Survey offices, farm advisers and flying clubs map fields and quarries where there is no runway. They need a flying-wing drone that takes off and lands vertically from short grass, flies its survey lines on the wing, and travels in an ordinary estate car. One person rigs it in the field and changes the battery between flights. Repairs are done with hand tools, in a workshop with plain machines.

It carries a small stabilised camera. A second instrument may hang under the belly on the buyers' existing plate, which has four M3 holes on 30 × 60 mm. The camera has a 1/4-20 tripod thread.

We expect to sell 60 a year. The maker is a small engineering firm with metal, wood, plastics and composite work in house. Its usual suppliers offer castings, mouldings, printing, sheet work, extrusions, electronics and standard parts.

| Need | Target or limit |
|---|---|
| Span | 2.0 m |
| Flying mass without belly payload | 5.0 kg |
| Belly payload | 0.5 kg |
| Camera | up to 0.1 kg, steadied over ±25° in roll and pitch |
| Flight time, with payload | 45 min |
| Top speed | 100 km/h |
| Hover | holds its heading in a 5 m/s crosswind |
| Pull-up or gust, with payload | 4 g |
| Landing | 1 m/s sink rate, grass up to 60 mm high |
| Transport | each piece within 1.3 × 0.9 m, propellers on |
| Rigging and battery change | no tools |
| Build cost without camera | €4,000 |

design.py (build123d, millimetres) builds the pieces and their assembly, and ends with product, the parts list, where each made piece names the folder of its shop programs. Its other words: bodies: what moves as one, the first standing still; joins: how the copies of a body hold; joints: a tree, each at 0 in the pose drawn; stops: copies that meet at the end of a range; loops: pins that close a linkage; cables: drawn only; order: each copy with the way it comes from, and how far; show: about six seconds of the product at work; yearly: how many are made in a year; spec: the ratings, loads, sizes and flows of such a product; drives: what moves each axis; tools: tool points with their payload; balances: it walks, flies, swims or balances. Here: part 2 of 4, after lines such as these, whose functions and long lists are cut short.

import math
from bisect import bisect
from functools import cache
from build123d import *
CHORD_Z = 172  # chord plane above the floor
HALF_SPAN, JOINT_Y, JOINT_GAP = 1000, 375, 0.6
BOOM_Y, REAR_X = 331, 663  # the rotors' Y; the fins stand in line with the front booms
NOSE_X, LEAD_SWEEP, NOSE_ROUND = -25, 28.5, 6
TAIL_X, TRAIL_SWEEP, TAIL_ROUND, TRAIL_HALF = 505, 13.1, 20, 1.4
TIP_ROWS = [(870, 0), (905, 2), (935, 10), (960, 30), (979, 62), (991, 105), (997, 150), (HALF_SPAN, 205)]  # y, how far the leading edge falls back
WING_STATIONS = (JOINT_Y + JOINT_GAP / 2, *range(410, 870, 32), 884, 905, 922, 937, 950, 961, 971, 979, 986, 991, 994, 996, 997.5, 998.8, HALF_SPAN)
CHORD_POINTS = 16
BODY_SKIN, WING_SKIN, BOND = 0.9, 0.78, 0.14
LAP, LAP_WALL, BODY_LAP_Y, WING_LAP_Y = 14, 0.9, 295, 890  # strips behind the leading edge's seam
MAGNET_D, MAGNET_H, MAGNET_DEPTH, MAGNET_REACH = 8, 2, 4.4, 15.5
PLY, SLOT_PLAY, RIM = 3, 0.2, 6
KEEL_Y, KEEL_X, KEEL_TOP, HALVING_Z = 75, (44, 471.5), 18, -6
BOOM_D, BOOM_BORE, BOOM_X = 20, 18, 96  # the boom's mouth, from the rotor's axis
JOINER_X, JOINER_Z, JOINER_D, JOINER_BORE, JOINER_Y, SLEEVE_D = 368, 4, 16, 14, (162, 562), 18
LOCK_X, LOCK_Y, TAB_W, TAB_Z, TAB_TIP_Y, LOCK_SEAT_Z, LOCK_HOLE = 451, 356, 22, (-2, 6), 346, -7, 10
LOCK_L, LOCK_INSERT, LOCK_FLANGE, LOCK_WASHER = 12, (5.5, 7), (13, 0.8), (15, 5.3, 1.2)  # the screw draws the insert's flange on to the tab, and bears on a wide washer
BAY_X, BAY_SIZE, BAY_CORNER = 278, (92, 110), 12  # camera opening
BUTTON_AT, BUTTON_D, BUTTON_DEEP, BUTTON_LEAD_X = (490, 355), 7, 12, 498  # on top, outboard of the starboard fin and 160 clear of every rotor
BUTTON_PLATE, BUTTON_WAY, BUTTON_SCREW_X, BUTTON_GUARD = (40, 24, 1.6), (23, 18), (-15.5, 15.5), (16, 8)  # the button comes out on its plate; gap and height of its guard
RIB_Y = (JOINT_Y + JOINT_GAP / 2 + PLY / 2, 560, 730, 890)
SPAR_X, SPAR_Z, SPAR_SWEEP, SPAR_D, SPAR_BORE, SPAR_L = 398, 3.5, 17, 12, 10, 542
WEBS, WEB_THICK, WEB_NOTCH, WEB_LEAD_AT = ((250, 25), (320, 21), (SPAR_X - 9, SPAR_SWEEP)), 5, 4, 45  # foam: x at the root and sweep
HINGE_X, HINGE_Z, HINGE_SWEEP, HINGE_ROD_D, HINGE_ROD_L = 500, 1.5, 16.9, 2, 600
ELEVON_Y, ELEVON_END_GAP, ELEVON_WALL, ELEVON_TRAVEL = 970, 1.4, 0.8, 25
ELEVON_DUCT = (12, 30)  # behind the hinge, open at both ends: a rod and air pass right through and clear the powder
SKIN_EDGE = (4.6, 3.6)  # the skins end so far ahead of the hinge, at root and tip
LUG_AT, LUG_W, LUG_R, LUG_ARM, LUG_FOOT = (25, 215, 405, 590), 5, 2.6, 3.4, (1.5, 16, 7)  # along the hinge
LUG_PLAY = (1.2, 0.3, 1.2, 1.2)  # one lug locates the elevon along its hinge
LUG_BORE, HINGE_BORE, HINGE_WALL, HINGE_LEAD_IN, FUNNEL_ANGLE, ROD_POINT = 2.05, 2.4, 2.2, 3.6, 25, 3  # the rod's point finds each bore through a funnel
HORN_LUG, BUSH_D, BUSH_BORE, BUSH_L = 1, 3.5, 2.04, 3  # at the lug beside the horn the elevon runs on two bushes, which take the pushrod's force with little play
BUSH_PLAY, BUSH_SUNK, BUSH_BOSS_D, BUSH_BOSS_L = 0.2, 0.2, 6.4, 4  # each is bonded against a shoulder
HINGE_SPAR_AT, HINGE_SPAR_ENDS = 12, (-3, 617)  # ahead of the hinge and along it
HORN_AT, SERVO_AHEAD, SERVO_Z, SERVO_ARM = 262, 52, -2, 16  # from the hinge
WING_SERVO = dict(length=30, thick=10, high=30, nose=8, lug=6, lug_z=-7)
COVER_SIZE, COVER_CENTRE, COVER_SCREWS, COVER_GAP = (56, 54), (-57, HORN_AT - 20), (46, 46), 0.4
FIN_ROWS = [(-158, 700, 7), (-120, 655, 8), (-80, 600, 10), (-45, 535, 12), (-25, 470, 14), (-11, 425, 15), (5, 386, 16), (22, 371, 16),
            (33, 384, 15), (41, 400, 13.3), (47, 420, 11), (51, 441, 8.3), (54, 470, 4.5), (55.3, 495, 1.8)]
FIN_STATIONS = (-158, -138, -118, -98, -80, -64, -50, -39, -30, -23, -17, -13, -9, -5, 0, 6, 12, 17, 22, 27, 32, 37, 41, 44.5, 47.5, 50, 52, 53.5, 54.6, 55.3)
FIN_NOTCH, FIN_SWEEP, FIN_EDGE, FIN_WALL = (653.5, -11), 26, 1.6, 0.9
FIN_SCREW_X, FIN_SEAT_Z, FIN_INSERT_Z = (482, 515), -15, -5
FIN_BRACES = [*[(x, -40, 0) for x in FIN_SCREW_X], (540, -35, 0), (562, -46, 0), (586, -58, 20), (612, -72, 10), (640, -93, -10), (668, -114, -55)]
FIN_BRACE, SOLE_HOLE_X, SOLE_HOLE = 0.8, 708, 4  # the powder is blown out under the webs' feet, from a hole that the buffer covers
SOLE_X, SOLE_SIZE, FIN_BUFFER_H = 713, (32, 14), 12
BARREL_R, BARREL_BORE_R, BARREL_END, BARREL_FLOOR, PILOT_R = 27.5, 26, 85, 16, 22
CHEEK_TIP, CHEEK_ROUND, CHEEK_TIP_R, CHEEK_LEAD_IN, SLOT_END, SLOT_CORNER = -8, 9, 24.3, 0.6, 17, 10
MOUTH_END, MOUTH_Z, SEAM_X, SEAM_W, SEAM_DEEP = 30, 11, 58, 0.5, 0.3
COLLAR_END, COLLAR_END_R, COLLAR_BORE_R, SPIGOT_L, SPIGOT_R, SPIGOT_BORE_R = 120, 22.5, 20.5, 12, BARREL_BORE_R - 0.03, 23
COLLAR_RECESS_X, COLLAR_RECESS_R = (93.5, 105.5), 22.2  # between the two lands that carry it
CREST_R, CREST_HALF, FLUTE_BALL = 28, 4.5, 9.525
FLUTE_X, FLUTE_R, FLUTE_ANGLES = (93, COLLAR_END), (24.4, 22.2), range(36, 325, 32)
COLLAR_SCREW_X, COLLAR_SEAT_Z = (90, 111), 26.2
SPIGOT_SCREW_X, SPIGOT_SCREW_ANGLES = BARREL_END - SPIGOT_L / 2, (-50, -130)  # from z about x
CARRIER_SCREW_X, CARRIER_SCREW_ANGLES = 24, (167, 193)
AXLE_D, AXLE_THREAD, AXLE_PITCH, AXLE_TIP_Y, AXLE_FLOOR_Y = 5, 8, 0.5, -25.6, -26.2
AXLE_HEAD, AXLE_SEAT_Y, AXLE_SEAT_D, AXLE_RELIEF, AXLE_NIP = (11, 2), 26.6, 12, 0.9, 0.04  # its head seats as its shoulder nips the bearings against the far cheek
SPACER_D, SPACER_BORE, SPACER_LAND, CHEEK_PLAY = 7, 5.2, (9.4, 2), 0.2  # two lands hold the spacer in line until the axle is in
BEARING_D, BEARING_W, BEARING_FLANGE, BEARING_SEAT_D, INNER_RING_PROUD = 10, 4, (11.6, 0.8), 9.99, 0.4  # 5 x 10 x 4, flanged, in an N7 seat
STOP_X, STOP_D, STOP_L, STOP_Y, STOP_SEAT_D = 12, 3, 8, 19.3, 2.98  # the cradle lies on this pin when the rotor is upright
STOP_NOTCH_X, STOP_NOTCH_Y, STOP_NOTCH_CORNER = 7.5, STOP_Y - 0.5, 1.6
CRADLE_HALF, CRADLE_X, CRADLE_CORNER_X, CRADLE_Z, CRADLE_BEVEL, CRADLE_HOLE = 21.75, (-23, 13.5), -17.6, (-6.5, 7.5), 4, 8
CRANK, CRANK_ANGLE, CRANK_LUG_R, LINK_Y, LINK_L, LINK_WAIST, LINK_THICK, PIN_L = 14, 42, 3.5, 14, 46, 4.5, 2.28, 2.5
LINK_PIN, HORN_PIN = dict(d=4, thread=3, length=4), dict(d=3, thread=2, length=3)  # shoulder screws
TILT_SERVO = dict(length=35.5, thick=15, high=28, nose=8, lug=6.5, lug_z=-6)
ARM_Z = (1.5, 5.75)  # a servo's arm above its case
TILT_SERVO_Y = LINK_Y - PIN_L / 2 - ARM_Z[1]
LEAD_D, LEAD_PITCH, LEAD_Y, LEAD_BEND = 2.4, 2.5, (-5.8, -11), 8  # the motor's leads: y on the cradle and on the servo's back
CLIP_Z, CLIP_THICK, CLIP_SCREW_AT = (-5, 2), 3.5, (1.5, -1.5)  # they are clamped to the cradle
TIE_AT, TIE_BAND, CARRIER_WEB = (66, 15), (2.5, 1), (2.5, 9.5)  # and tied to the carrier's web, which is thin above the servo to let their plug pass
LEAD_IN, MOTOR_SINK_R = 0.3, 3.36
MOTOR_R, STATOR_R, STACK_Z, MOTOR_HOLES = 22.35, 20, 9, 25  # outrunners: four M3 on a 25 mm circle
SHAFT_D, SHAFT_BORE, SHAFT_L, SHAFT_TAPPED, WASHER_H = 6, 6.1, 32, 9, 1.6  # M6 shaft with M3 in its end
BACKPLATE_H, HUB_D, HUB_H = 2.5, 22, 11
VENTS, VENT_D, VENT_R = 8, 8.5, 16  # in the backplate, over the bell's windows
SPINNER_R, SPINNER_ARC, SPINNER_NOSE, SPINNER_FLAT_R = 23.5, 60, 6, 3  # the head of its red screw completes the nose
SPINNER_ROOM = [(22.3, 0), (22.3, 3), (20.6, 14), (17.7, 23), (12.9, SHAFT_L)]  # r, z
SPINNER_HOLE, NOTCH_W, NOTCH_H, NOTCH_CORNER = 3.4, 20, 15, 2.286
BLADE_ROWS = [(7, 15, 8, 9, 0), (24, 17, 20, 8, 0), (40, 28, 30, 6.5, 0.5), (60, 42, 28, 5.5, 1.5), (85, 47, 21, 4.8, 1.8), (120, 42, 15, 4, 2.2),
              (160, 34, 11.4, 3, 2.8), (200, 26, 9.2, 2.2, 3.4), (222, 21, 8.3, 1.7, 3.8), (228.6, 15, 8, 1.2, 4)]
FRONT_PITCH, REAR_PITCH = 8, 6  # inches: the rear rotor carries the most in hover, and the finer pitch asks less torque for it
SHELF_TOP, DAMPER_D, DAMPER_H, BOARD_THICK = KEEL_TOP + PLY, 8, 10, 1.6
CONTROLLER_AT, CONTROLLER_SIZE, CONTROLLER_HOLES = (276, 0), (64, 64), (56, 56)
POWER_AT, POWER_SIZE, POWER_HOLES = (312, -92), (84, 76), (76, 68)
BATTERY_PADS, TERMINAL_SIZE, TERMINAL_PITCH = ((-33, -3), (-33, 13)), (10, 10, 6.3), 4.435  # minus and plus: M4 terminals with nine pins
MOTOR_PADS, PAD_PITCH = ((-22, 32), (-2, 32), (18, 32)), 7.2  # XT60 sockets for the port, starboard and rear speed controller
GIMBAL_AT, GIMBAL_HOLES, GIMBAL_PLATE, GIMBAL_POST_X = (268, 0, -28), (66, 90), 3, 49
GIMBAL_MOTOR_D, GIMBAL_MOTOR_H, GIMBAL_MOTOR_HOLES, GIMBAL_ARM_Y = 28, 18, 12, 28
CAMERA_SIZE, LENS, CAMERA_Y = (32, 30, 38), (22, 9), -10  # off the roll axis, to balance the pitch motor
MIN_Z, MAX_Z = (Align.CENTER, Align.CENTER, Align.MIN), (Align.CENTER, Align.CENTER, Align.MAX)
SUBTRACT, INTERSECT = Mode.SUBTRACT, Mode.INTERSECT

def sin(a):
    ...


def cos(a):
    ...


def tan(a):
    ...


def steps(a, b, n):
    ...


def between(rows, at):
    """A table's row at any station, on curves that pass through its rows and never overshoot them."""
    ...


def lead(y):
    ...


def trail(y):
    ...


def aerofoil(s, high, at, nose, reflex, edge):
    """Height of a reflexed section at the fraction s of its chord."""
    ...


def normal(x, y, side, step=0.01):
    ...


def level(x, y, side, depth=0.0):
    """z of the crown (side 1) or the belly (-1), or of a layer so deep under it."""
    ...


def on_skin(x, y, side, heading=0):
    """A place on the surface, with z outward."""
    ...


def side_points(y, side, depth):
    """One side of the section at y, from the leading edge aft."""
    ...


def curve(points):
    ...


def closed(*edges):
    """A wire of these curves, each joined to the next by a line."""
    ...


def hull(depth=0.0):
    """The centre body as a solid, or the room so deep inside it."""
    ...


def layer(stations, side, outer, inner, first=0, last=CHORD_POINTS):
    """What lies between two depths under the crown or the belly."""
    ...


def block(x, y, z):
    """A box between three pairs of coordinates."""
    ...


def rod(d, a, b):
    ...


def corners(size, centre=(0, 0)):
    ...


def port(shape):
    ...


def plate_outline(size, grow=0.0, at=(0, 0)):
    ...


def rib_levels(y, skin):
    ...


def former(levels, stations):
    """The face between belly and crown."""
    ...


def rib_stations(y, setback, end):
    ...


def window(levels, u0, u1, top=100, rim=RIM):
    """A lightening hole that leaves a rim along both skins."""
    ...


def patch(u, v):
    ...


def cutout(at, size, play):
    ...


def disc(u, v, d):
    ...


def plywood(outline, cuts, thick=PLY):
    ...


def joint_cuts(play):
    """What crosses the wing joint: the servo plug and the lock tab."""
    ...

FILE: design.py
def make_button_plate():
    """It lies flush in the skin. Two cheeks guard the button against a knock."""
    (gap, high), thick = BUTTON_GUARD, BUTTON_PLATE[2]
    with BuildPart() as plate:
        extrude(plate_outline(BUTTON_PLATE), amount=-thick)
        for y in (-gap / 2 - thick, gap / 2):
            with BuildSketch(Plane.XZ.offset(-y)) as cheek:
                Trapezoid(26, high, 45, align=(Align.CENTER, Align.MIN))
                fillet(cheek.vertices().group_by(Axis.Y)[-1], 4)
            extrude(amount=-thick)
        Hole(BUTTON_D / 2 + 0.15)
        with Locations(*[(x, 0) for x in BUTTON_SCREW_X]):
            Hole(1.25)
    return plate.part


# ================================================================ fins
def fin_section(z, wall=0.0):
    rows = [between(FIN_ROWS, z + d) for d in (-wall, wall)]
    nose, thick = max(r[0] for r in rows) + 2.5 * wall, min(r[1] for r in rows) - 2 * wall
    end = FIN_NOTCH[0] + tan(FIN_SWEEP) * math.hypot(z - FIN_NOTCH[1], 2)
    chord, edge = (end - nose) * (0.97 if wall else 1), FIN_EDGE / 2 - 0.6 * wall
    half = [(nose + chord * s, aerofoil(s, thick / 2, 0.3, 0.55, 1.4, edge)) for s in (1 - cos(a) for a in steps(0, 90, 10))]
    return closed(curve([Vector(x, BOOM_Y + y, z) for x, y in half[::-1]] + [Vector(x, BOOM_Y - y, z) for x, y in half[1:]]))


@cache
def make_fin():
    outside = Solid.make_loft([fin_section(z) for z in FIN_STATIONS])
    with BuildPart() as room:
        add(Solid.make_loft([fin_section(z, FIN_WALL) for z in (-150, -144, *FIN_STATIONS[1:-2])]))
        for x in FIN_SCREW_X:
            add(rod(8.4, (x, BOOM_Y, -60), (x, BOOM_Y, 0)), mode=SUBTRACT)
        for x in (470, 560):  # webs
            add(block((x, x + 1), (0, JOINT_Y), (0, 60)), mode=SUBTRACT)
        for x, foot, top in FIN_BRACES:
            add(block((x - FIN_BRACE / 2, x + FIN_BRACE / 2), (0, JOINT_Y), (foot, top)), mode=SUBTRACT)
    with BuildPart() as fin:
        add(outside)
        add(room.part, mode=SUBTRACT)
        add(hull(-BOND), mode=SUBTRACT)  # it slides over the trailing edge
        for x in FIN_SCREW_X:
            add(rod(3.4, (x, BOOM_Y, -60), (x, BOOM_Y, 0)), mode=SUBTRACT)
            add(rod(6.2, (x, BOOM_Y, -60), (x, BOOM_Y, FIN_SEAT_Z)), mode=SUBTRACT)
        with BuildSketch(Plane((SOLE_X, BOOM_Y, FIN_BUFFER_H - CHORD_Z))):  # sole
            SlotOverall(*SOLE_SIZE)
        extrude(amount=CHORD_Z - FIN_BUFFER_H + FIN_ROWS[0][0] + 0.5)
        add(rod(SOLE_HOLE, (SOLE_HOLE_X, BOOM_Y, -CHORD_Z), (SOLE_HOLE_X, BOOM_Y, FIN_STATIONS[1] - 10)), mode=SUBTRACT)
    return fin.part


def make_port_fin():
    return port(make_fin())


def make_fin_buffer():
    with BuildPart() as buffer:
        with BuildSketch():
            SlotOverall(*SOLE_SIZE)
        extrude(amount=FIN_BUFFER_H)
    return buffer.part


# ================================================================ wings
HINGE = Pos(HINGE_X, JOINT_Y, HINGE_Z) * Rot(0, 0, -HINGE_SWEEP)  # y runs outward along the hinge, x aft
SPAR = Pos(SPAR_X, JOINT_Y + 3, SPAR_Z) * Rot(0, 0, -SPAR_SWEEP)
LEADING_EDGE = Pos(lead(JOINT_Y), JOINT_Y, 0) * Rot(0, 0, -LEAD_SWEEP)


def hinge_x(y):
    return HINGE_X + (y - JOINT_Y) * tan(HINGE_SWEEP)


def at_hinge(x, y, z=0):
    return (HINGE * Pos(x, y, z)).position


def elevon_cutout():
    """The skins' edge ahead of the elevon and beside it."""
    return [(hinge_x(JOINT_Y - 10) - SKIN_EDGE[0], JOINT_Y - 10), (hinge_x(ELEVON_Y) - SKIN_EDGE[1], ELEVON_Y), (trail(ELEVON_Y) + 10, ELEVON_Y)]


def servo_opening(grow=0.0):
    with BuildSketch() as opening:
        with Locations(Pos(0, 0, -HINGE_Z) * HINGE * Pos(*COVER_CENTRE)):
            RectangleRounded(COVER_SIZE[0] + 2 * grow, COVER_SIZE[1] + 2 * grow, max(5 + grow, 2))
    return opening.sketch


def servo_column(grow=0.0):
    return Solid.extrude(servo_opening(grow).face(), (0, 0, -30))


def half_wing(stations, side, depth, rim):
    """The solid between the plane z = rim and one side of the wing, or a layer so deep under it."""
    sections = []
    for y in stations:
        points = side_points(y, side, depth)
        points[0].Z = side * BOND / 2
        base = [Vector(points[-1].X, y, rim), *([Vector(points[0].X, y, rim)] if rim != points[0].Z else [])]
        sections.append(Wire([curve(points), *Wire.make_polygon([points[-1], *base, points[0]], close=False).edges()]))
    return Solid.make_loft(sections)


def elevon_room():
    edge = elevon_cutout()
    with BuildSketch() as room:
        Polygon(*edge[::-1], (edge[2][0], edge[0][1]), align=None)
        fillet(room.vertices().sort_by_distance(edge[1])[0], 1.6)
    return room.sketch


@cache
def wing_skin(side):
    room = elevon_room()
    with BuildPart() as part:
        add(half_wing(WING_STATIONS, side, 0, side * BOND / 2))
        add(half_wing((JOINT_Y - 1, *WING_STATIONS[1:-5], 993.3, 995.3, 996.8, 998.1, 999.1), side, WING_SKIN, -side), mode=SUBTRACT)
        extrude(room, amount=40, both=True, mode=SUBTRACT)
        if side < 0:
            add(servo_column(COVER_GAP), mode=SUBTRACT)
    return part.part


def make_upper_skin():
    return wing_skin(1)


def make_lower_skin():
    return wing_skin(-1)


def make_port_upper_skin():
    return port(wing_skin(1))


def make_port_lower_skin():
    return port(wing_skin(-1))


def nose_section(y):
    """A channel that lies in the nose of both skins, less the glue."""
    edges = []
    for side in (1, -1):
        skin = curve(side_points(y, side, WING_SKIN + BOND))
        outer = [skin @ (length / skin.length) for length in steps(1, LAP, 6)]
        inner = [p - Vector(0, 0, LAP_WALL / normal(p.X, y, side).Z) for p in outer[2:]]
        edges += [curve(outer), curve(inner[::-1])] if side > 0 else [curve(inner), curve(outer[::-1])]
    return closed(*edges)


@cache
def make_wing_nose_strip():
    """Along y. It is bonded into the lower skin's leading edge, and the upper skin closes on it; the adhesive fills the thin tip beyond."""
    with BuildPart() as strip:
        add(LEADING_EDGE.inverse() * Solid.make_loft([nose_section(y) for y in (*[y for y in WING_STATIONS if y < TIP_ROWS[0][0]], WING_LAP_Y - 15, WING_LAP_Y)]))
    return strip.part


def make_port_wing_nose_strip():
    return port(make_wing_nose_strip())


def web_crossing(k, y):
    """Where a web meets the station y: how far along it, x, and the floor of the rib's notch."""
    x, sweep = WEBS[k]
    along = (y - SPAR.position.Y) / cos(sweep)
    return along, x + along * sin(sweep), level(x + along * sin(sweep), y, 1, WING_SKIN + BOND) - WEB_NOTCH


def slanted(through, thick, sweep):
    """The width of a gap in one plate for another that crosses it at a slant."""
    return (through + SLOT_PLAY) / cos(sweep) + thick * tan(sweep)


def web(k, *cuts):
    """A comb of foam that drops over the ribs. It ties the skins together, and parts them into panels under 100 wide that bear 5 g."""
    (x, sweep), root = WEBS[k], SPAR.position.Y

    def levels(u):
        faces = [(x + u * sin(sweep) + d * cos(sweep), root + u * cos(sweep) - d * sin(sweep)) for d in (-WEB_THICK / 2, WEB_THICK / 2)]
        return [pick(level(*p, side, WING_SKIN + BOND) for p in faces) for pick, side in ((max, -1), (min, 1))]
    gap = slanted(PLY, WEB_THICK, sweep) / 2
    start, end = (web_crossing(k, y)[0] for y in (RIB_Y[0], RIB_Y[3]))
    slots = [patch((u - gap, u + gap), (-30, floor + 0.05)) for u, _, floor in (web_crossing(k, y) for y in RIB_Y[1:3])]
    return plywood(former(levels, steps(start + gap, end - gap, 40)), [*slots, *cuts], WEB_THICK)


def make_front_web():
    return web(0)


def make_middle_web():
    x, sweep = WEBS[1]
    with BuildSketch() as joiner_hole:
        with Locations(((JOINER_X - x) / sin(sweep), JOINER_Z)):
            SlotOverall(slanted(JOINER_D, WEB_THICK, 90 - sweep), JOINER_D + SLOT_PLAY)
    return web(1, joiner_hole.sketch)


def make_spar_web():
    return web(2, patch((WEB_LEAD_AT - 5, WEB_LEAD_AT + 5), (-30, -7)))  # the servo's lead passes under it


def web_notches(y):
    return [cutout((x, floor + 10), (slanted(WEB_THICK, PLY, sweep), 20), 0) for k, (_, sweep) in enumerate(WEBS) for _, x, floor in [web_crossing(k, y)]]


def wing_rib(k, windows, cuts=()):
    y, levels = RIB_Y[k], rib_levels(RIB_Y[k], WING_SKIN)
    end = hinge_x(y - PLY / 2) - (HINGE_SPAR_AT + PLY) / cos(HINGE_SWEEP) - 0.1
    with BuildSketch() as spar_hole:  # long, since the spar passes at a slant
        with Locations((SPAR_X + (y - SPAR.position.Y) * tan(SPAR_SWEEP), SPAR_Z)):
            SlotOverall(slanted(SPAR_D, PLY, SPAR_SWEEP), SPAR_D + SLOT_PLAY)
    return plywood(former(levels, rib_stations(y, LAP, end)), [spar_hole.sketch, *cuts, *[window(levels, *u, rim=RIM - 1) for u in windows]])


def make_root_rib():
    return wing_rib(0, ((210, 262), (270, 326)), [disc(JOINER_X, JOINER_Z, JOINER_D + SLOT_PLAY), *joint_cuts(0.1)])


def make_joiner_rib():
    return wing_rib(1, ((305, 325), (470, 520)), [disc(JOINER_X, JOINER_Z, JOINER_D + SLOT_PLAY), *web_notches(RIB_Y[1])])


def make_middle_rib():
    return wing_rib(2, ((422, 447), (463, 488), (522, 570)), web_notches(RIB_Y[2]))


def make_tip_rib():
    return wing_rib(3, ((486, 540), (570, 606)))


def make_lock_tab():
    y = RIB_Y[0] + PLY / 2 + 0.05
    with BuildPart() as tab:
        add(block((-TAB_W / 2, TAB_W / 2), (TAB_TIP_Y, y), TAB_Z))
        chamfer(tab.edges().group_by(Axis.Y)[0], 2)
        add(block((-TAB_W / 2 - 8, TAB_W / 2 + 8), (y, y + 2.5), (TAB_Z[0] - 4, TAB_Z[1] + 4)))
        with Locations((0, LOCK_Y, TAB_Z[1])):  # the insert goes in from above, 0.05 tight
            CounterBoreHole((LOCK_INSERT[0] - 0.05) / 2, LOCK_FLANGE[0] / 2 + 0.2, LOCK_FLANGE[1] + 0.1)
    return tab.part


def make_hinge_spar():
    """It closes the wing ahead of the elevon and carries the hinge's lugs."""
    def levels(at):
        faces = [at_hinge(-HINGE_SPAR_AT - d, at) for d in (0, PLY)]
        return [pick(level(p.X, p.Y, side, WING_SKIN + BOND) for p in faces) for pick, side in ((max, -1), (min, 1))]
    w, h = (LUG_W + SLOT_PLAY) / 2, (LUG_ARM + SLOT_PLAY) / 2
    return plywood(former(levels, steps(*HINGE_SPAR_ENDS, 40)), [patch((at - w, at + w), (HINGE_Z - h, HINGE_Z + h)) for at in LUG_AT])


def make_hinge_lug():
    """About the hinge rod; its tenon goes through the spar."""
    with BuildPart() as lug:
        with BuildSketch(Plane.XZ):
            Circle(LUG_R)
            add(patch((-HINGE_SPAR_AT - PLY, 0), (-LUG_ARM / 2, LUG_ARM / 2)))
            Circle(LUG_BORE / 2, mode=SUBTRACT)
        extrude(amount=LUG_W / 2, both=True)
        chamfer(lug.edges().filter_by(GeomType.CIRCLE).group_by(SortBy.RADIUS)[0], (HINGE_LEAD_IN - LUG_BORE) / 2)
        with Locations((LUG_FOOT[0] / 2 - HINGE_SPAR_AT, 0, 0)):
            Box(*LUG_FOOT)
        chamfer(lug.faces().sort_by(Axis.X)[0].edges(), 0.4)
    return lug.part


def elevon_radius(at):
    p = at_hinge(0, at)
    y = min(p.Y, ELEVON_Y)
    return min(level(hinge_x(y), y, 1) - HINGE_Z, HINGE_Z - level(hinge_x(y), y, -1))


def elevon_section(at, wall):
    p, r = at_hinge(0, at), elevon_radius(at) - wall
    chord = (trail(p.Y) - p.X) / (cos(HINGE_SWEEP) + sin(HINGE_SWEEP) * tan(TRAIL_SWEEP)) - 5 * wall
    edge, lean = TRAIL_HALF - wall, 5
    top, bottom = (at_hinge(r * sin(lean), at, s * r * cos(lean)) for s in (1, -1))
    return closed(Edge.make_three_point_arc(top, at_hinge(-r, at), bottom), Edge.make_line(*(at_hinge(chord, at, s * edge - HINGE_Z) for s in (-1, 1))))


HORN_Z = SERVO_Z - SERVO_ARM
HORN_Y = (HORN_AT + PIN_L / 2, HORN_AT + PIN_L / 2 + 5)
BUSH_SEATS = [HINGE * Pos(0, LUG_AT[HORN_LUG], 0) * Rot(90 * s, 0, 0) * Pos(0, 0, -LUG_W / 2 - LUG_PLAY[HORN_LUG]) for s in (-1, 1)]  # z points at the lug


def funnel(at):
    """A cone that runs out into the elevon's skins, ahead of the bearing wall whose face is at this place."""
    r, throat, wall = elevon_radius(at), HINGE_ROD_D / 2, ELEVON_WALL / cos(FUNNEL_ANGLE)
    length = (r - throat) / tan(FUNNEL_ANGLE)
    return Pos(0, at, 0) * Rot(-90, 0, 0) * turned((throat, 0), (throat + wall, 0), (r + wall, -length), (r, -length))


@cache
def make_elevon():
    stations, y0, y1 = (-12, 260, 520, 590, 642), JOINT_Y - JOINT_GAP / 2 + ELEVON_END_GAP, ELEVON_Y - ELEVON_END_GAP
    funnels = [funnel(at - LUG_W / 2 - play - (BUSH_BOSS_L if k == HORN_LUG else HINGE_WALL) + 0.2) for k, (at, play) in enumerate(zip(LUG_AT, LUG_PLAY))]
    with BuildPart() as room:
        add(Solid.make_loft([elevon_section(at, ELEVON_WALL) for at in stations], ruled=True))
        add(block((0, 800), (y0 + ELEVON_WALL, y1 - ELEVON_WALL), (-30, 30)) + HINGE * block(ELEVON_DUCT, (-20, 700), (-15, 15)), mode=INTERSECT)
        with Locations(HINGE):
            for at, play in zip(LUG_AT, LUG_PLAY):  # a bearing wall on each side of each lug
                add(block((-15, ELEVON_DUCT[0]), (at - LUG_W / 2 - play - HINGE_WALL, at + LUG_W / 2 + play + HINGE_WALL), (-15, 15)), mode=SUBTRACT)
            add(funnels, mode=SUBTRACT)
            for at in (120, 310, 500):  # ribs
                add(block((ELEVON_DUCT[1], ELEVON_DUCT[1] + 20), (at, at + 0.8), (-15, 15)), mode=SUBTRACT)
            add(block((-15, 24), HORN_Y, (-15, -3)), mode=SUBTRACT)
        with Locations(*BUSH_SEATS):
            Cylinder(BUSH_BOSS_D / 2, BUSH_BOSS_L, align=MAX_Z, mode=SUBTRACT)
    with BuildPart() as elevon:
        add(Solid.make_loft([elevon_section(at, 0) for at in stations], ruled=True))
        add(block((0, 800), (y0, y1), (-30, 30)), mode=INTERSECT)
        add(room.part, mode=SUBTRACT)
        for at, play in zip(LUG_AT, LUG_PLAY):
            with BuildSketch(Plane(HINGE * Pos(0, at, 0) * Rot(90, 0, 0))):
                Circle(LUG_R + 0.6)
                neck = LUG_ARM / 2 + 0.7
                Polygon((0, -neck), (0, neck), (-12, neck + 12 * tan(ELEVON_TRAVEL)), (-12, -neck - 12 * tan(ELEVON_TRAVEL)), align=None)
            extrude(amount=LUG_W / 2 + play, both=True, mode=SUBTRACT)
            with Locations(HINGE * Pos(0, at + LUG_W / 2 + play, 0) * Rot(90, 0, 0)):
                CounterSinkHole(HINGE_ROD_D / 2, HINGE_LEAD_IN / 2, HINGE_WALL, 90)
        with Locations(*BUSH_SEATS):
            CounterSinkHole((BUSH_D + BUSH_PLAY) / 2, (BUSH_D + BUSH_PLAY) / 2 + LEAD_IN, BUSH_L + BUSH_SUNK, 90)
        with BuildSketch(Plane(HINGE * Pos(0, HORN_Y[1], 0) * Rot(90, 0, 0))):  # horn
            Polygon((2.5, -5), (-3, HORN_Z + 1.5), (3, HORN_Z - 1.4), (20, -5), align=None)
            with Locations((0, HORN_Z)):
                Circle(3.6)
                Circle(1.5, mode=SUBTRACT)
        extrude(amount=HORN_Y[1] - HORN_Y[0])
        add(rod(HINGE_BORE, at_hinge(0, -10), at_hinge(0, LUG_AT[-1] + 12)), mode=SUBTRACT)
        add(rod(9, at_hinge(0, -5), at_hinge(0, 6)), mode=SUBTRACT)  # pliers reach the rod
    return elevon.part


def make_port_elevon():
    return port(make_elevon())


WING_SERVO_PLACE = HINGE * Pos(-SERVO_AHEAD, HORN_AT - PIN_L / 2 - ARM_Z[1], SERVO_Z) * Rot(-90, 0, 0) * Rot(0, 0, 180)


def cover_screws():
    spots = [at_hinge(x, y) for x, y in corners(COVER_SCREWS, COVER_CENTRE)]
    return [on_skin(p.X, p.Y, -1) for p in spots]


def belly_layer(outer, inner):
    return layer(WING_STATIONS[:14], -1, outer, inner, 6, CHORD_POINTS - 1)


@cache
def make_servo_frame():
    ring, seat = servo_column(5) - servo_column(-2), WING_SKIN + BOND
    with BuildPart() as frame:
        add(belly_layer(seat - 0.04, seat + 1.2) & ring)
        with Locations(*[p * Pos(0, 0, -seat) for p in cover_screws()]):
            Cylinder(3.6, 6.5, align=MAX_Z)
            Cylinder(0.85, 6.5, align=MAX_Z, mode=SUBTRACT)
    return frame.part


def make_port_servo_frame():
    return port(make_servo_frame())


@cache
def make_servo_cover():
    s, seat = WING_SERVO, WING_SKIN + BOND
    x0, x1 = (COVER_CENTRE[0] + k * (COVER_SIZE[0] / 2 - 2.5) for k in (-1, 1))
    with BuildPart() as posts:
        with Locations(WING_SERVO_PLACE):
            for x in servo_holes(s):
                add(block((x - 2.7, x + 2.7), (-15, s["thick"] / 2), (s["lug_z"] - 8, s["lug_z"])))
                add(rod(1.7, (x, 0, s["lug_z"] - 8), (x, 0, s["lug_z"])), mode=SUBTRACT)
    with BuildPart() as cover:
        add(belly_layer(-0.1, seat - 0.08) & servo_column())
        add(belly_layer(0.3, 2.3) & (HINGE * block((x0, x1), (HORN_AT - 30, HORN_AT - 7), (-30, 0))))  # a beam under the posts
        add(posts.part & belly_layer(0.4, 4))
        add(posts.part & block((0, 800), (0, HALF_SPAN), (level(*tuple(WING_SERVO_PLACE.position)[:2], -1) + 2, 20)))
        with Locations(HINGE):
            add(block((-SERVO_AHEAD - 12, -SERVO_AHEAD + 12), (HORN_AT - 6.2, HORN_AT + 2), (-20, 0)), mode=SUBTRACT)
        with Locations(*cover_screws()):
            Cylinder(1.25, 6, mode=SUBTRACT)
    return cover.part


def make_port_servo_cover():
    return port(make_servo_cover())


# ================================================================ nacelles
CRANK_PIN = (-CRANK * sin(CRANK_ANGLE), -CRANK * cos(CRANK_ANGLE))
CRANK_LUG_Y = LINK_Y + PIN_L / 2
BEARINGS_HALF = CRADLE_HALF + BEARING_FLANGE[1] + INNER_RING_PROUD  # over both inner rings, which lie against the plain cheek
SLOT_Y, SLOT_HALF = CHEEK_PLAY / 2, BEARINGS_HALF + CHEEK_PLAY / 2
SPACER_L = 2 * (BEARINGS_HALF - BEARING_W - 2 * INNER_RING_PROUD)
CHEEK_ARC = (CHEEK_ROUND ** 2 + (BARREL_R - CHEEK_TIP_R) ** 2) / (2 * (BARREL_R - CHEEK_TIP_R))

TILT_SERVO_PLACE = Pos(LINK_L, TILT_SERVO_Y, 0) * Rot(-90, 0, 0)
BEARING_SEATS = [Pos(0, s * CRADLE_HALF, 0) * Rot(-90 * s, 0, 0) for s in (-1, 1)]
MOTOR_SPOTS = corners((MOTOR_HOLES * sin(45),) * 2)
CLIP_SCREW = Pos(CRADLE_X[1], *CLIP_SCREW_AT) * Rot(0, 90, 0)
LEAD_X, LEAD_Z = CRADLE_X[1] + LEAD_D / 2, TILT_SERVO["thick"] / 2 + LEAD_D / 2 + 0.1


def radial(x, angle, r):
    """A place on a nacelle's round, with z outward."""
    return Pos(x, 0, 0) * Rot(angle, 0, 0) * Pos(0, 0, r)


def fork(seam):
    with BuildPart() as part:
        with BuildSketch():
            with BuildLine():
                Polyline((CHEEK_TIP, CHEEK_TIP_R), (CHEEK_TIP, PILOT_R), (BARREL_FLOOR, PILOT_R), (BARREL_FLOOR, BARREL_BORE_R), (BARREL_END - 0.4, BARREL_BORE_R),
                         (BARREL_END, BARREL_BORE_R + 0.4), (BARREL_END, BARREL_R - 0.3), (BARREL_END - 0.3, BARREL_R), (CHEEK_TIP + CHEEK_ROUND, BARREL_R))
                RadiusArc((CHEEK_TIP + CHEEK_ROUND, BARREL_R), (CHEEK_TIP, CHEEK_TIP_R), -CHEEK_ARC)
            make_face()
            if seam:
                add(patch((SEAM_X, SEAM_X + SEAM_W), (BARREL_R - SEAM_DEEP, BARREL_R + 1)), mode=SUBTRACT)
        revolve(axis=Axis.X)
        add(block((CHEEK_TIP - 1, SLOT_END), (SLOT_Y - SLOT_HALF, SLOT_Y + SLOT_HALF), (-30, 30)), mode=SUBTRACT)
        with BuildSketch():  # lead-in for the cradle
            Polygon(*[(x, SLOT_Y + s * y) for s in (-1, 1) for x, y in ((CHEEK_TIP, SLOT_HALF + CHEEK_LEAD_IN), (CHEEK_TIP + CHEEK_LEAD_IN, SLOT_HALF))[::-s]], align=None)
        extrude(amount=20, both=True, mode=SUBTRACT)
        with BuildSketch(Plane.XY.offset(MOUTH_Z)) as mouth:  # room for the motor when it stands upright
            add(patch((0, MOUTH_END), (SLOT_Y - SLOT_HALF, SLOT_Y + SLOT_HALF)))
            fillet(mouth.vertices().group_by(Axis.X)[-1], SLOT_CORNER)
        extrude(amount=20, mode=SUBTRACT)
        add(rod(AXLE_D, (0, 0, 0), (0, AXLE_FLOOR_Y, 0)), mode=SUBTRACT)  # blind, so that this cheek stays plain
        add(rod(AXLE_THREAD, (0, 0, 0), (0, 30, 0)), mode=SUBTRACT)
        add(rod(AXLE_SEAT_D, (0, AXLE_SEAT_Y, 0), (0, 30, 0)), mode=SUBTRACT)
        add(rod(STOP_SEAT_D, (STOP_X, 0, 0), (STOP_X, 30, 0)), mode=SUBTRACT)
        with Locations(*[radial(SPIGOT_SCREW_X, a, BARREL_R) for a in SPIGOT_SCREW_ANGLES], *[radial(CARRIER_SCREW_X, a, BARREL_R) for a in CARRIER_SCREW_ANGLES]):
            Cylinder(1.35, 6, mode=SUBTRACT)
    return part.part


def make_front_fork():
    return fork(seam=True)


def make_rear_fork():
    return fork(seam=False)


def collar_radius(x):
    return BARREL_R + (COLLAR_END_R - BARREL_R) * (x - BARREL_END) / (COLLAR_END - BARREL_END)


def collar_relief(x):
    """The room round the collar's taper, from one side of its crest to the other."""
    r, far = FLUTE_BALL / 2, 40
    centre = collar_radius(x) + r
    end = math.degrees(math.asin((CREST_HALF + r) / centre))
    with BuildLine(Plane.YZ.offset(x)) as relief:
        for s in (-1, 1):
            foot, side = (s * (centre - r) * sin(end), (centre - r) * cos(end)), (s * CREST_HALF, centre * cos(end))
            RadiusArc(foot, side, s * r)
            Polyline(side, (s * CREST_HALF, far), (s * far, far), (s * far, -far), (0, -far))
        ThreePointArc(foot, (0, r - centre), (-foot[0], foot[1]))
    return relief.wire()


def flute_line():
    """The centre line of a flute, as x and radius."""
    return [(x, r + FLUTE_BALL / 2) for x, r in zip(FLUTE_X, FLUTE_R)]


def make_collar():
    start, spigot, (near, far) = BARREL_END - SPIGOT_L, SPIGOT_R, COLLAR_RECESS_X
    a, b = [Vector(x, 0, r) for x, r in flute_line()]
    with BuildPart() as flute:
        with BuildSketch(Plane(a, x_dir=b - a, z_dir=(0, 1, 0))):
            with Locations((20 - FLUTE_BALL / 2, 0)):
                SlotOverall(40, FLUTE_BALL)
            split(bisect_by=Plane.XZ)
        revolve(axis=Axis(a, b - a))
    with BuildPart() as collar:
        with BuildSketch():
            Polygon((start, SPIGOT_BORE_R), (BARREL_END - 1, SPIGOT_BORE_R), (BARREL_END + 1.5, COLLAR_BORE_R), (near, COLLAR_BORE_R), (near, COLLAR_RECESS_R),
                    (far, COLLAR_RECESS_R), (far, COLLAR_BORE_R), (COLLAR_END - 0.5, COLLAR_BORE_R),
                    (COLLAR_END, COLLAR_BORE_R + 0.5), (COLLAR_END, CREST_R), (BARREL_END, CREST_R), (BARREL_END, spigot), (start + 0.5, spigot), (start, spigot - 0.5), align=None)
        revolve(axis=Axis.X)
        add(Solid.make_loft([collar_relief(x) for x in (BARREL_END - 1, COLLAR_END + 1)], ruled=True), mode=SUBTRACT)
        with Locations(*[Rot(angle, 0, 0) for angle in FLUTE_ANGLES]):
            add(flute.part, mode=SUBTRACT)
        for x in COLLAR_SCREW_X:
            add(rod(3.4, (x, 0, 0), (x, 0, 30)), mode=SUBTRACT)
            add(rod(6.2, (x, 0, COLLAR_SEAT_Z), (x, 0, 30)), mode=SUBTRACT)
        with Locations(*[radial(SPIGOT_SCREW_X, s * angle, spigot) for angle in SPIGOT_SCREW_ANGLES for s in (-1, 1)]):  # on both sides: the rear fork is upside down
            Cylinder(1.25, 8, mode=SUBTRACT)
    return collar.part


def make_cradle():
    (x0, x1), (z0, z1), (px, pz) = CRADLE_X, CRADLE_Z, CRANK_PIN
    with BuildPart() as cradle:
        with BuildSketch(Plane.XY.offset(z0)):
            with BuildLine():
                Polyline((CRADLE_CORNER_X, -CRADLE_HALF), (x1, -CRADLE_HALF), (x1, CRADLE_HALF), (CRADLE_CORNER_X, CRADLE_HALF))
                ThreePointArc((CRADLE_CORNER_X, CRADLE_HALF), (x0, 0), (CRADLE_CORNER_X, -CRADLE_HALF))
            make_face()
        extrude(amount=z1 - z0)
        chamfer(cradle.edges().filter_by(GeomType.CIRCLE).sort_by(Axis.Z)[0], CRADLE_BEVEL)
        with BuildSketch(Plane.XZ.offset(-CRADLE_HALF)):  # crank
            add(patch((px - CRANK_LUG_R, px + CRANK_LUG_R), (pz, z0)))
            with Locations((px, pz)):
                Circle(CRANK_LUG_R)
                Circle(LINK_PIN["thread"] / 2, mode=SUBTRACT)
        extrude(amount=CRADLE_HALF - CRANK_LUG_Y)
        with BuildSketch(Plane.XZ.offset(-CRADLE_HALF)) as notch:  # its roof lies on the stop pin
            add(patch((STOP_NOTCH_X, x1 + 1), (z0 - 1, STOP_D / 2)))
            fillet(notch.vertices().sort_by_distance((STOP_NOTCH_X, STOP_D / 2, 0))[0], STOP_NOTCH_CORNER)
        extrude(amount=CRADLE_HALF - STOP_NOTCH_Y, mode=SUBTRACT)
        with Locations(CLIP_SCREW):
            Cylinder(1.25, x1 - CRADLE_HOLE / 2, align=MAX_Z, mode=SUBTRACT)
        with Locations(*BEARING_SEATS):
            CounterSinkHole(BEARING_SEAT_D / 2, BEARING_D / 2 + LEAD_IN, CRADLE_HALF + 1, 90)
        add(rod(CRADLE_HOLE, (0, 0, z0), (0, 0, z1)), mode=SUBTRACT)
        with Locations(*[Pos(x, y, z0) * Rot(180, 0, 0) for x, y in MOTOR_SPOTS]):
            CounterSinkHole(1.7, MOTOR_SINK_R, z1 - z0, 90)
    return cradle.part


def make_lead_clip():
    """It clamps the motor's leads to the cradle and sends them down, away from the bell. A lip under the cradle keeps it square."""
    x, y, half, z0 = CRADLE_X[1], CLIP_SCREW_AT[0], 1.5 * LEAD_PITCH + 0.1, CRADLE_Z[0] - 0.1
    with BuildPart() as clip:
        add(block((x, x + CLIP_THICK), (LEAD_Y[0] - half - 1.5, y + 3.5), CLIP_Z))
        add(block((x - 1.5, x + CLIP_THICK), (y - 2.5, y + 3.5), (z0 - 1.2, CLIP_Z[0])))
        add(block((x - 2, x), (y - 3, y + 4), (z0, 0)), mode=SUBTRACT)
        add(block((x, x + LEAD_D - 0.1), (LEAD_Y[0] - half, LEAD_Y[0] + half), (-10, 10)), mode=SUBTRACT)
        with Locations(CLIP_SCREW):
            Hole(1.35)
    return clip.part


AXLE_SHANK, AXLE_SLOT = AXLE_D - 0.02, (1.2, 1.2)
AXLE_SHOULDER_Y, AXLE_END_Y, AXLE_NECK = BEARINGS_HALF - AXLE_NIP, AXLE_SEAT_Y + AXLE_HEAD[1], AXLE_THREAD - 2 * AXLE_PITCH


def make_axle():
    """Along z. It is screwed into one cheek until its head seats, and its tip lies in the other."""
    r, body_r, head, shoulder, relief = AXLE_SHANK / 2, AXLE_THREAD / 2, AXLE_HEAD[0] / 2, AXLE_SHOULDER_Y, AXLE_SEAT_Y - AXLE_RELIEF
    with BuildPart() as axle:
        with BuildSketch(Plane.XZ):
            Polygon((0, AXLE_TIP_Y), (r - 0.5, AXLE_TIP_Y), (r, AXLE_TIP_Y + 0.5), (r, shoulder), (body_r - 0.4, shoulder), (body_r, shoulder + 0.4), (body_r, relief), (AXLE_NECK / 2, relief),
                    (AXLE_NECK / 2, AXLE_SEAT_Y), (head, AXLE_SEAT_Y), (head, AXLE_END_Y - 0.4), (head - 0.4, AXLE_END_Y), (0, AXLE_END_Y), align=None)
        revolve(axis=Axis.Z)
        with Locations((0, 0, AXLE_END_Y)):
            Box(AXLE_HEAD[0] + 2, *AXLE_SLOT, align=MAX_Z, mode=SUBTRACT)
    return axle.part


def make_spacer():
    """Along z, between the bearings' inner rings: the axle's nip goes through it and not through the balls."""
    land, wide = SPACER_LAND
    with BuildPart() as spacer:
        Cylinder(SPACER_D / 2, SPACER_L)
        with Locations(*[(0, 0, s * (SPACER_L / 2 - 1.5 * wide)) for s in (-1, 1)]):
            Cylinder(land / 2, wide)
        with Locations(*[Rot(a, 0, 0) * Pos(0, 0, SPACER_L / 2) for a in (0, 180)]):
            CounterSinkHole(SPACER_BORE / 2, SPACER_BORE / 2 + 0.2, SPACER_L, 90)
    return spacer.part


def make_tilt_link():
    with BuildPart() as link:
        with BuildSketch() as outline:
            add(patch((0, LINK_L), (-LINK_WAIST / 2, LINK_WAIST / 2)))
            with Locations((0, 0), (LINK_L, 0)):
                Circle(CRANK_LUG_R)
            fillet(outline.vertices().filter_by(lambda v: abs(v.Y) > 1), 5)
            with Locations((0, 0), (LINK_L, 0)):
                Circle(LINK_PIN["d"] / 2, mode=SUBTRACT)
        extrude(amount=LINK_THICK)
    return link.part


def servo_holes(s):
    return -s["nose"] - s["lug"] / 2, s["length"] - s["nose"] + s["lug"] / 2


CARRIER_FACE_Y = TILT_SERVO_Y + TILT_SERVO["lug_z"]
TIE_Y, TIE_HALF = (CARRIER_FACE_Y - CARRIER_WEB[0] - LEAD_D, CARRIER_FACE_Y), 1.5 * LEAD_PITCH  # what the tie goes round


def make_servo_carrier():
    s, r, face, (web, step) = TILT_SERVO, BARREL_BORE_R - 0.15, CARRIER_FACE_Y, CARRIER_WEB
    front, back, end = LINK_L - s["nose"], LINK_L - s["nose"] + s["length"], BARREL_END - SPIGOT_L - 0.3
    with BuildPart() as carrier:
        add(block((front - 7, end), (face - 5, face), (-30, step)))
        add(block((front - 7, end), (face - web, face), (step, 30)))
        add(block((back - 2, back + 7), (face - 5, face), (-13, step)))
        add(block((CARRIER_SCREW_X - 4, end), (-9.5, 9.5), (-30, -19)))  # foot
        add(block((end - 3, end), (-30, 30), (-30, -9)))  # bears on both sides of the bore against the link's pull
        add(rod(2 * r, (0, 0, 0), (100, 0, 0)), mode=INTERSECT)
        add(block((front - 0.2, back + 0.2), (-10, 10), (-s["thick"] / 2 - 0.2, s["thick"] / 2 + 0.2)), mode=SUBTRACT)
        with BuildSketch(Plane.XZ):
            with Locations((LINK_L + 2, 17)):
                SlotOverall(24, 8)
            with Locations(*[(TIE_AT[0], TIE_AT[1] + k * (TIE_HALF + 0.8)) for k in (-1, 1)]):  # the tie's slots
                Rectangle(TIE_BAND[0] + 1, 1.6)
        extrude(amount=10, both=True, mode=SUBTRACT)
        for x in servo_holes(s):
            add(rod(3.5, (LINK_L + x, -10, 0), (LINK_L + x, 10, 0)), mode=SUBTRACT)
        with Locations(*[radial(CARRIER_SCREW_X, a, r) for a in CARRIER_SCREW_ANGLES]):
            Cylinder(1.75, 16, mode=SUBTRACT)
    return carrier.part


def spinner_curve():
    """Where the spinner's flank meets its nose, as r and z, and its height at the flat for the screw."""
    centre = math.sqrt((SPINNER_ARC - SPINNER_NOSE) ** 2 - (SPINNER_ARC - SPINNER_R) ** 2)
    k = SPINNER_NOSE / (SPINNER_ARC - SPINNER_NOSE)
    return (k * (SPINNER_ARC - SPINNER_R), centre * (1 + k)), centre + math.sqrt(SPINNER_NOSE ** 2 - SPINNER_FLAT_R ** 2)


def make_spinner():
    """A cover over the propeller's lock nut: the backplate centres it, and a screw draws it on to the shaft's end."""
    (blend, high), hole = spinner_curve(), SPINNER_HOLE / 2
    with BuildPart() as spinner:
        with BuildSketch(Plane.XZ):
            with BuildLine():
                Polyline((SPINNER_R, 0), *SPINNER_ROOM, (hole, SHAFT_L), (hole, high), (SPINNER_FLAT_R, high))
                RadiusArc((SPINNER_FLAT_R, high), blend, SPINNER_NOSE)
                RadiusArc(blend, (SPINNER_R, 0), SPINNER_ARC)
            make_face()
        revolve(axis=Axis.Z)
        with BuildSketch(Plane.YZ):
            RectangleRounded(NOTCH_W, 2 * NOTCH_H, NOTCH_CORNER)
        extrude(amount=30, both=True, mode=SUBTRACT)
    return spinner.part


BACKPLATE_R = SPINNER_ROOM[0][0] - 0.1


def make_backplate():
    with BuildPart() as plate:
        Cylinder(BACKPLATE_R, BACKPLATE_H, align=MIN_Z)
        chamfer(plate.edges().sort_by(Axis.Z)[-1], 0.4)
        Hole(SHAFT_BORE / 2)
        with PolarLocations(VENT_R, VENTS):
            Hole(VENT_D / 2)
    return plate.part


# ================================================================ camera gimbal, about the crossing of its axes
GIMBAL_TOP = KEEL_TOP - DAMPER_H - GIMBAL_AT[2]
ROLL_FACE_X, PITCH_FACE_Y = GIMBAL_POST_X - GIMBAL_MOTOR_H, GIMBAL_ARM_Y - GIMBAL_MOTOR_H
MOTOR_EARS = (-GIMBAL_MOTOR_HOLES / 2, GIMBAL_MOTOR_HOLES / 2)


def make_gimbal_base():
    centre, t = BAY_X - GIMBAL_AT[0], GIMBAL_PLATE
    with BuildPart() as base:
        with BuildSketch(Plane.XY.offset(GIMBAL_TOP - t)):
            with Locations((centre, 0)):
                RectangleRounded(GIMBAL_HOLES[0] + 18, GIMBAL_HOLES[1] + 11, 8)
            with Locations((centre - 5, 0)):
                RectangleRounded(58, 72, 8, mode=SUBTRACT)
            with Locations(*corners(GIMBAL_HOLES, (centre, 0))):
                Circle(1.7, mode=SUBTRACT)
        extrude(amount=t)
        with BuildSketch(Plane.YZ.offset(GIMBAL_POST_X)):
            Circle(GIMBAL_MOTOR_D / 2)
            Polygon((-12, 0), (12, 0), (24, GIMBAL_TOP - t), (-24, GIMBAL_TOP - t), align=None)
            with Locations(*[(y, 0) for y in MOTOR_EARS]):
                Circle(1.15, mode=SUBTRACT)
        extrude(amount=t)
    return base.part


def make_gimbal_arm():
    t, r = GIMBAL_PLATE, GIMBAL_MOTOR_D / 2 - 2
    with BuildPart() as arm:
        add(block((ROLL_FACE_X - t, ROLL_FACE_X), (-r, GIMBAL_ARM_Y + t), (-r, r)))
        add(block((-r, ROLL_FACE_X), (GIMBAL_ARM_Y, GIMBAL_ARM_Y + t), (-r, r)))
        fillet(arm.edges().filter_by(Axis.Z).sort_by_distance((ROLL_FACE_X - t, GIMBAL_ARM_Y, 0))[0], 4)
        for u in MOTOR_EARS:
            add(rod(2.3, (20, u, 0), (40, u, 0)), mode=SUBTRACT)
            add(rod(2.3, (u, GIMBAL_ARM_Y, 0), (u, GIMBAL_ARM_Y + t, 0)), mode=SUBTRACT)
    return arm.part


def make_camera_bracket():
    t, top = GIMBAL_PLATE, CAMERA_SIZE[2] / 2
    with BuildPart() as bracket:
        add(block((-10, 10), (PITCH_FACE_Y - t, PITCH_FACE_Y), (-10, top + t)))
        add(block((-10, 10), (CAMERA_Y - 9, PITCH_FACE_Y), (top, top + t)))
        add(rod(6.6, (0, CAMERA_Y, 0), (0, CAMERA_Y, 30)), mode=SUBTRACT)
        for u in MOTOR_EARS:
            add(rod(2.3, (u, 0, 0), (u, PITCH_FACE_Y, 0)), mode=SUBTRACT)
    return bracket.part


# ================================================================ circuit boards
def board(size, holes, pin_holes=()):
    with BuildPart() as part:
        with BuildSketch():
            RectangleRounded(*size, 4)
            with Locations(*corners(holes)):
                Circle(1.6, mode=SUBTRACT)
            for hole in pin_holes:
                add(disc(*hole), mode=SUBTRACT)
        extrude(amount=BOARD_THICK)
    return part.part


def make_flight_controller():
    return board(CONTROLLER_SIZE, CONTROLLER_HOLES)


def terminal_pins(x=0, y=0):
    return [(x + i * TERMINAL_PITCH, y + j * TERMINAL_PITCH) for i in (-1, 0, 1) for j in (-1, 0, 1)]


def make_power_module():
    return board(POWER_SIZE, POWER_HOLES, [*[(x + s * PAD_PITCH / 2, y, 4.5) for x, y in MOTOR_PADS for s in (-1, 1)], *[(*pin, 1.85) for at in BATTERY_PADS for pin in terminal_pins(*at)]])


# ================================================================ bought parts
def turned(*profile):
    with BuildPart() as part:
        with BuildSketch(Plane.XZ):
            Polygon(*profile, align=None)
        revolve(axis=Axis.Z)
    return part.part


def tube(d, bore, length, z=0.0):
    return turned((bore / 2, z), (d / 2, z), (d / 2, z + length), (bore / 2, z + length))


def screw(d, length, head, key):
    """head: r and z from the shank up to the top. key: the socket's width, or none for a cross recess."""
    top, neck = head[-1][1], [] if head[0][1] < 0 else [(d / 2, 0)]
    blank = turned((0, -length), (0.38 * d, -length), (d / 2, 0.12 * d - length), *neck, *head, (0, top))
    with BuildPart() as part:
        add(blank)
        with BuildSketch(Plane.XY.offset(top)):
            if key:
                RegularPolygon(key / 2, 6, major_radius=False)
            else:
                Rectangle(d, d / 4)
                Rectangle(d / 4, d)
        extrude(amount=-0.36 * d, mode=SUBTRACT)
    return part.part


def button_screw(d, length):  # ISO 7380
    r, h, key = {2.5: (2.35, 1.4, 1.5), 3: (2.85, 1.65, 2), 4: (3.8, 2.2, 2.5), 6.35: (5.55, 3.35, 4)}[d]
    return screw(d, length, [(r, 0), (r, 0.15 * h), (0.91 * r, 0.4 * h), (0.46 * r, h)], key)


def countersunk_screw(length):  # ISO 10642 M3
    return screw(3, length, [(1.5, -1.86), (3.36, 0)], 2)


def pan_screw(d, length):  # ISO 7045 M2, tapping screw 2.2
    r, h = {2: (2, 1.6), 2.2: (2.1, 1.8)}[d]
    return screw(d, length, [(r, 0), (r, 0.5 * h), (0.62 * r, h)], None)


def shoulder_screw(d, thread, length):
    r, head = d / 2 - 0.02, d / 2 + 1
    return screw(thread, length, [(r, 0), (r, PIN_L), (head, PIN_L), (head, PIN_L + 2)], d / 2)


def make_thumb_screw():  # DIN 464 M4
    return turned((0, -LOCK_L), (1.5, -LOCK_L), (2, 0.5 - LOCK_L), (2, 0), (4, 0), (4, 6), (8, 6), (8, 9.5), (0, 9.5))


def make_flanged_insert():
    (d, length), (flange, thick) = LOCK_INSERT, LOCK_FLANGE
    return turned((2, -length), (d / 2 - 0.3, -length), (d / 2, 0.3 - length), (d / 2, 0), (flange / 2, 0), (flange / 2, thick), (2, thick))


def make_hinge_rod():
    r = HINGE_ROD_D / 2
    return turned((0, 0), (r, 0), (r, HINGE_ROD_L - ROD_POINT), (0.2, HINGE_ROD_L), (0, HINGE_ROD_L))


def make_hinge_bush():
    r, bore = BUSH_D / 2, BUSH_BORE / 2
    return turned((bore, -BUSH_L), (r - LEAD_IN, -BUSH_L), (r, LEAD_IN - BUSH_L), (r, 0), (bore, 0))


def make_cable_tie():
    """Along x, drawn tight round the carrier's web and the three leads."""
    (y0, y1), (wide, thick) = TIE_Y, TIE_BAND
    with BuildPart() as tie:
        with BuildSketch(Plane.YZ) as band:
            add(patch((y0 - thick, y1 + thick), (-TIE_HALF - thick, TIE_HALF + thick)))
            fillet(band.vertices(), thick)
            add(patch((y0, y1), (-TIE_HALF, TIE_HALF)), mode=SUBTRACT)
        extrude(amount=wide / 2, both=True)
        with Locations((0, y1 + thick + 1.5, TIE_HALF - 1.5)):
            Box(4.5, 4, 4)
    return tie.part


def make_lock_nut():  # ISO 7040 M6
    blank = turned((3, 0), (5, 0), (5.8, 0.6), (5.8, 4.6), (5, 5.2), (4.7, 5.2), (4, 7), (3, 7))
    with BuildPart() as nut:
        with BuildSketch():
            RegularPolygon(5, 6, major_radius=False)
        extrude(amount=7)
        add(blank, mode=INTERSECT)
    return nut.part


def make_stop_pin():  # ISO 2338
    r = STOP_D / 2
    return turned((0, 0), (r - 0.3, 0), (r, 0.3), (r, STOP_L - 0.3), (r - 0.3, STOP_L), (0, STOP_L))


def insert(d, length):
    return tube(d + 1, d, length, -length)


def make_magnet():
    return turned((0, 0), (MAGNET_D / 2, 0), (MAGNET_D / 2, MAGNET_H), (0, MAGNET_H))


def make_damper():
    r, deep = DAMPER_D / 2, 4.2
    return turned((0, deep), (1.5, deep), (1.5, 0), (r, 0), (r, DAMPER_H), (1.5, DAMPER_H), (1.5, DAMPER_H - deep), (0, DAMPER_H - deep))


def make_outer_ring():
    (flange, h), r = BEARING_FLANGE, BEARING_D / 2
    return turned((3.35, h - BEARING_W), (r, h - BEARING_W), (r, 0), (flange / 2, 0), (flange / 2, h), (4.25, h), (4.25, h - 0.3), (3.35, h - 0.3))


def make_inner_ring():
    return tube(6.6, AXLE_D, BEARING_W + 2 * INNER_RING_PROUD, BEARING_FLANGE[1] - BEARING_W - INNER_RING_PROUD)


def boom(length):
    """Along z from its mouth."""
    return tube(BOOM_D, BOOM_BORE, length)


def servo_case(s):
    """The output shaft stands on z at the origin."""
    x0, x1, y = -s["nose"], s["length"] - s["nose"], s["thick"] / 2
    with BuildPart() as case:
        add(block((x0, x1), (-y, y), (-s["high"], 0)))
        fillet(case.edges().filter_by(Axis.Z), 1.5)
        add(block((x0 - s["lug"], x1 + s["lug"]), (1.5 - y, y - 1.5), (s["lug_z"], s["lug_z"] + 2)))
        add(rod(6.1, (0, 0, -6), (0, 0, 0)), mode=SUBTRACT)
        for x in servo_holes(s):
            add(rod(2.7, (x, 0, -20), (x, 0, 0)), mode=SUBTRACT)
    return case.part


def servo_output(reach, pin):
    """The 25-tooth spline with its clamped arm."""
    with BuildPart() as output:
        with BuildSketch(Plane.XY.offset(ARM_Z[0])):
            Circle(4.5)
            Polygon((0, -4), (reach, -2.7), (reach, 2.7), (0, 4), align=None)
            with Locations((reach, 0)):
                Circle(pin["thread"] / 2 + 1.8)
                Circle(pin["thread"] / 2, mode=SUBTRACT)
        extrude(amount=ARM_Z[1] - ARM_Z[0])
        add(rod(6, (0, 0, -5.9), (0, 0, ARM_Z[0])))
    return output.part


def make_pushrod():
    with BuildPart() as pushrod:
        with BuildSketch():
            with Locations((0, 0), (SERVO_AHEAD, 0)):
                Circle(3)
                Circle(HORN_PIN["d"] / 2, mode=SUBTRACT)
            add(patch((2.5, 11), (-1.6, 1.6)))
            add(patch((SERVO_AHEAD - 11, SERVO_AHEAD - 2.5), (-1.6, 1.6)))
        extrude(amount=LINK_THICK / 2, both=True)
        add(rod(2, (10, 0, 0), (SERVO_AHEAD - 10, 0, 0)))
    return pushrod.part


def make_stator(motor):
    stack = motor["stack"]
    blank = turned((2.6, 0), (18, 0), (18, 5.5), (8, 5.5), (8, STACK_Z), (STATOR_R, STACK_Z), (STATOR_R, STACK_Z + stack), (2.6, STACK_Z + stack))
    with BuildPart() as stator:
        add(blank)
        with Locations((0, 0, STACK_Z + stack / 2)):
            with PolarLocations(STATOR_R - 4, 12):
                Box(9, 2, stack + 2, mode=SUBTRACT)
        with Locations(*MOTOR_SPOTS):
            Cylinder(1.5, 5.5, align=MIN_Z, mode=SUBTRACT)
    return stator.part


def make_rotor(motor):
    r, h, bore, hub, end = MOTOR_R, motor["high"], STATOR_R + 0.3, STACK_Z + motor["stack"] + 0.1, motor["high"] + SHAFT_L
    blank = turned((0, 0.5), (2.55, 0.5), (2.55, hub), (6, hub), (6, h - 4), (15, h - 4), (bore, h - 7.5), (bore, 3), (r, 3), (r, h - 6), (18, h - 1.5), (10, h - 1.5), (10, h),
                   (SHAFT_D / 2, h), (SHAFT_D / 2, end - 0.5), (SHAFT_D / 2 - 0.5, end), (1.5, end), (1.5, end - SHAFT_TAPPED), (0, end - SHAFT_TAPPED))
    with BuildPart() as rotor:
        add(blank)
        with BuildSketch(Plane.XY.offset(h - 5)):  # cooling windows
            with PolarLocations(17.5, 6):
                RectangleRounded(11, 9, 2)
        extrude(amount=4, mode=SUBTRACT)
    return rotor.part


def blade_section(r, hand, pitch):
    chord, angle, thick, rise = between(BLADE_ROWS, r)
    angle = math.degrees(math.atan(tan(angle) * pitch / FRONT_PITCH))
    camber = 0.035 * chord * min(1, (r / 60) ** 2)
    edge = max(0.25, thick / 2 * (1 - r / 45))
    sides = [[(chord * (0.5 - s), 4 * camber * s * (1 - s) + side * aerofoil(s, thick / 2, 0.35, 0.5, 1.2, edge)) for s in (1 - cos(a) for a in steps(0, 90, 7))] for side in (1, -1)]
    return closed(curve([Vector(r, hand * (u * cos(angle) - v * sin(angle)), rise + u * sin(angle) + v * cos(angle)) for u, v in sides[0][::-1] + sides[1][1:]]))


def propeller(hand, pitch=FRONT_PITCH):
    """About the middle of its hub; it pulls along z when it turns about z in the sense of hand."""
    blade = Solid.make_loft([blade_section(r, hand, pitch) for r in (*steps(BLADE_ROWS[0][0], 207, 25), 215, 222, BLADE_ROWS[-1][0])])
    with BuildPart() as part:
        Cylinder(HUB_D / 2, HUB_H)
        with PolarLocations(0, 2):
            add(blade)
        Hole(SHAFT_BORE / 2)
    return part.part


def make_gimbal_stator():
    r, h = GIMBAL_MOTOR_D / 2, GIMBAL_MOTOR_H
    blank = turned((1.55, 0), (r, 0), (r, 4), (r - 2.5, 4), (r - 2.5, h - 5), (1.55, h - 5))
    with BuildPart() as stator:
        add(blank)
        with Locations(*[(u, 0) for u in MOTOR_EARS]):
            Cylinder(1, 4, align=MIN_Z, mode=SUBTRACT)
    return stator.part


def make_gimbal_rotor():
    r, h = GIMBAL_MOTOR_D / 2, GIMBAL_MOTOR_H
    blank = turned((0, 1), (1.5, 1), (1.5, h - 4.9), (r - 2, h - 4.9), (r - 2, 4.5), (r, 4.5), (r, h), (0, h))
    with BuildPart() as rotor:
        add(blank)
        with Locations(*[(u, 0, h) for u in MOTOR_EARS]):
            Cylinder(1, 4, align=MAX_Z, mode=SUBTRACT)
    return rotor.part


def make_camera():
    with BuildPart() as camera:
        Box(*CAMERA_SIZE)
        fillet(camera.edges().filter_by(Axis.Z), 3)
        with Locations((0, 0, -CAMERA_SIZE[2] / 2)):
            Cylinder(LENS[0] / 2, LENS[1], align=MAX_Z)
        with Locations((0, 0, -CAMERA_SIZE[2] / 2 - LENS[1])):
            Cylinder(LENS[0] / 2 - 2, 2, mode=SUBTRACT)
        with Locations((0, 0, CAMERA_SIZE[2] / 2)):  # 1/4-20 tripod thread
            Cylinder(6.35 / 2, 8, align=MAX_Z, mode=SUBTRACT)
    return camera.part


def module(size, corner=2):
    with BuildPart() as part:
        Box(*size, align=MIN_Z)
        fillet(part.edges().filter_by(Axis.Z), corner)
    return part.part
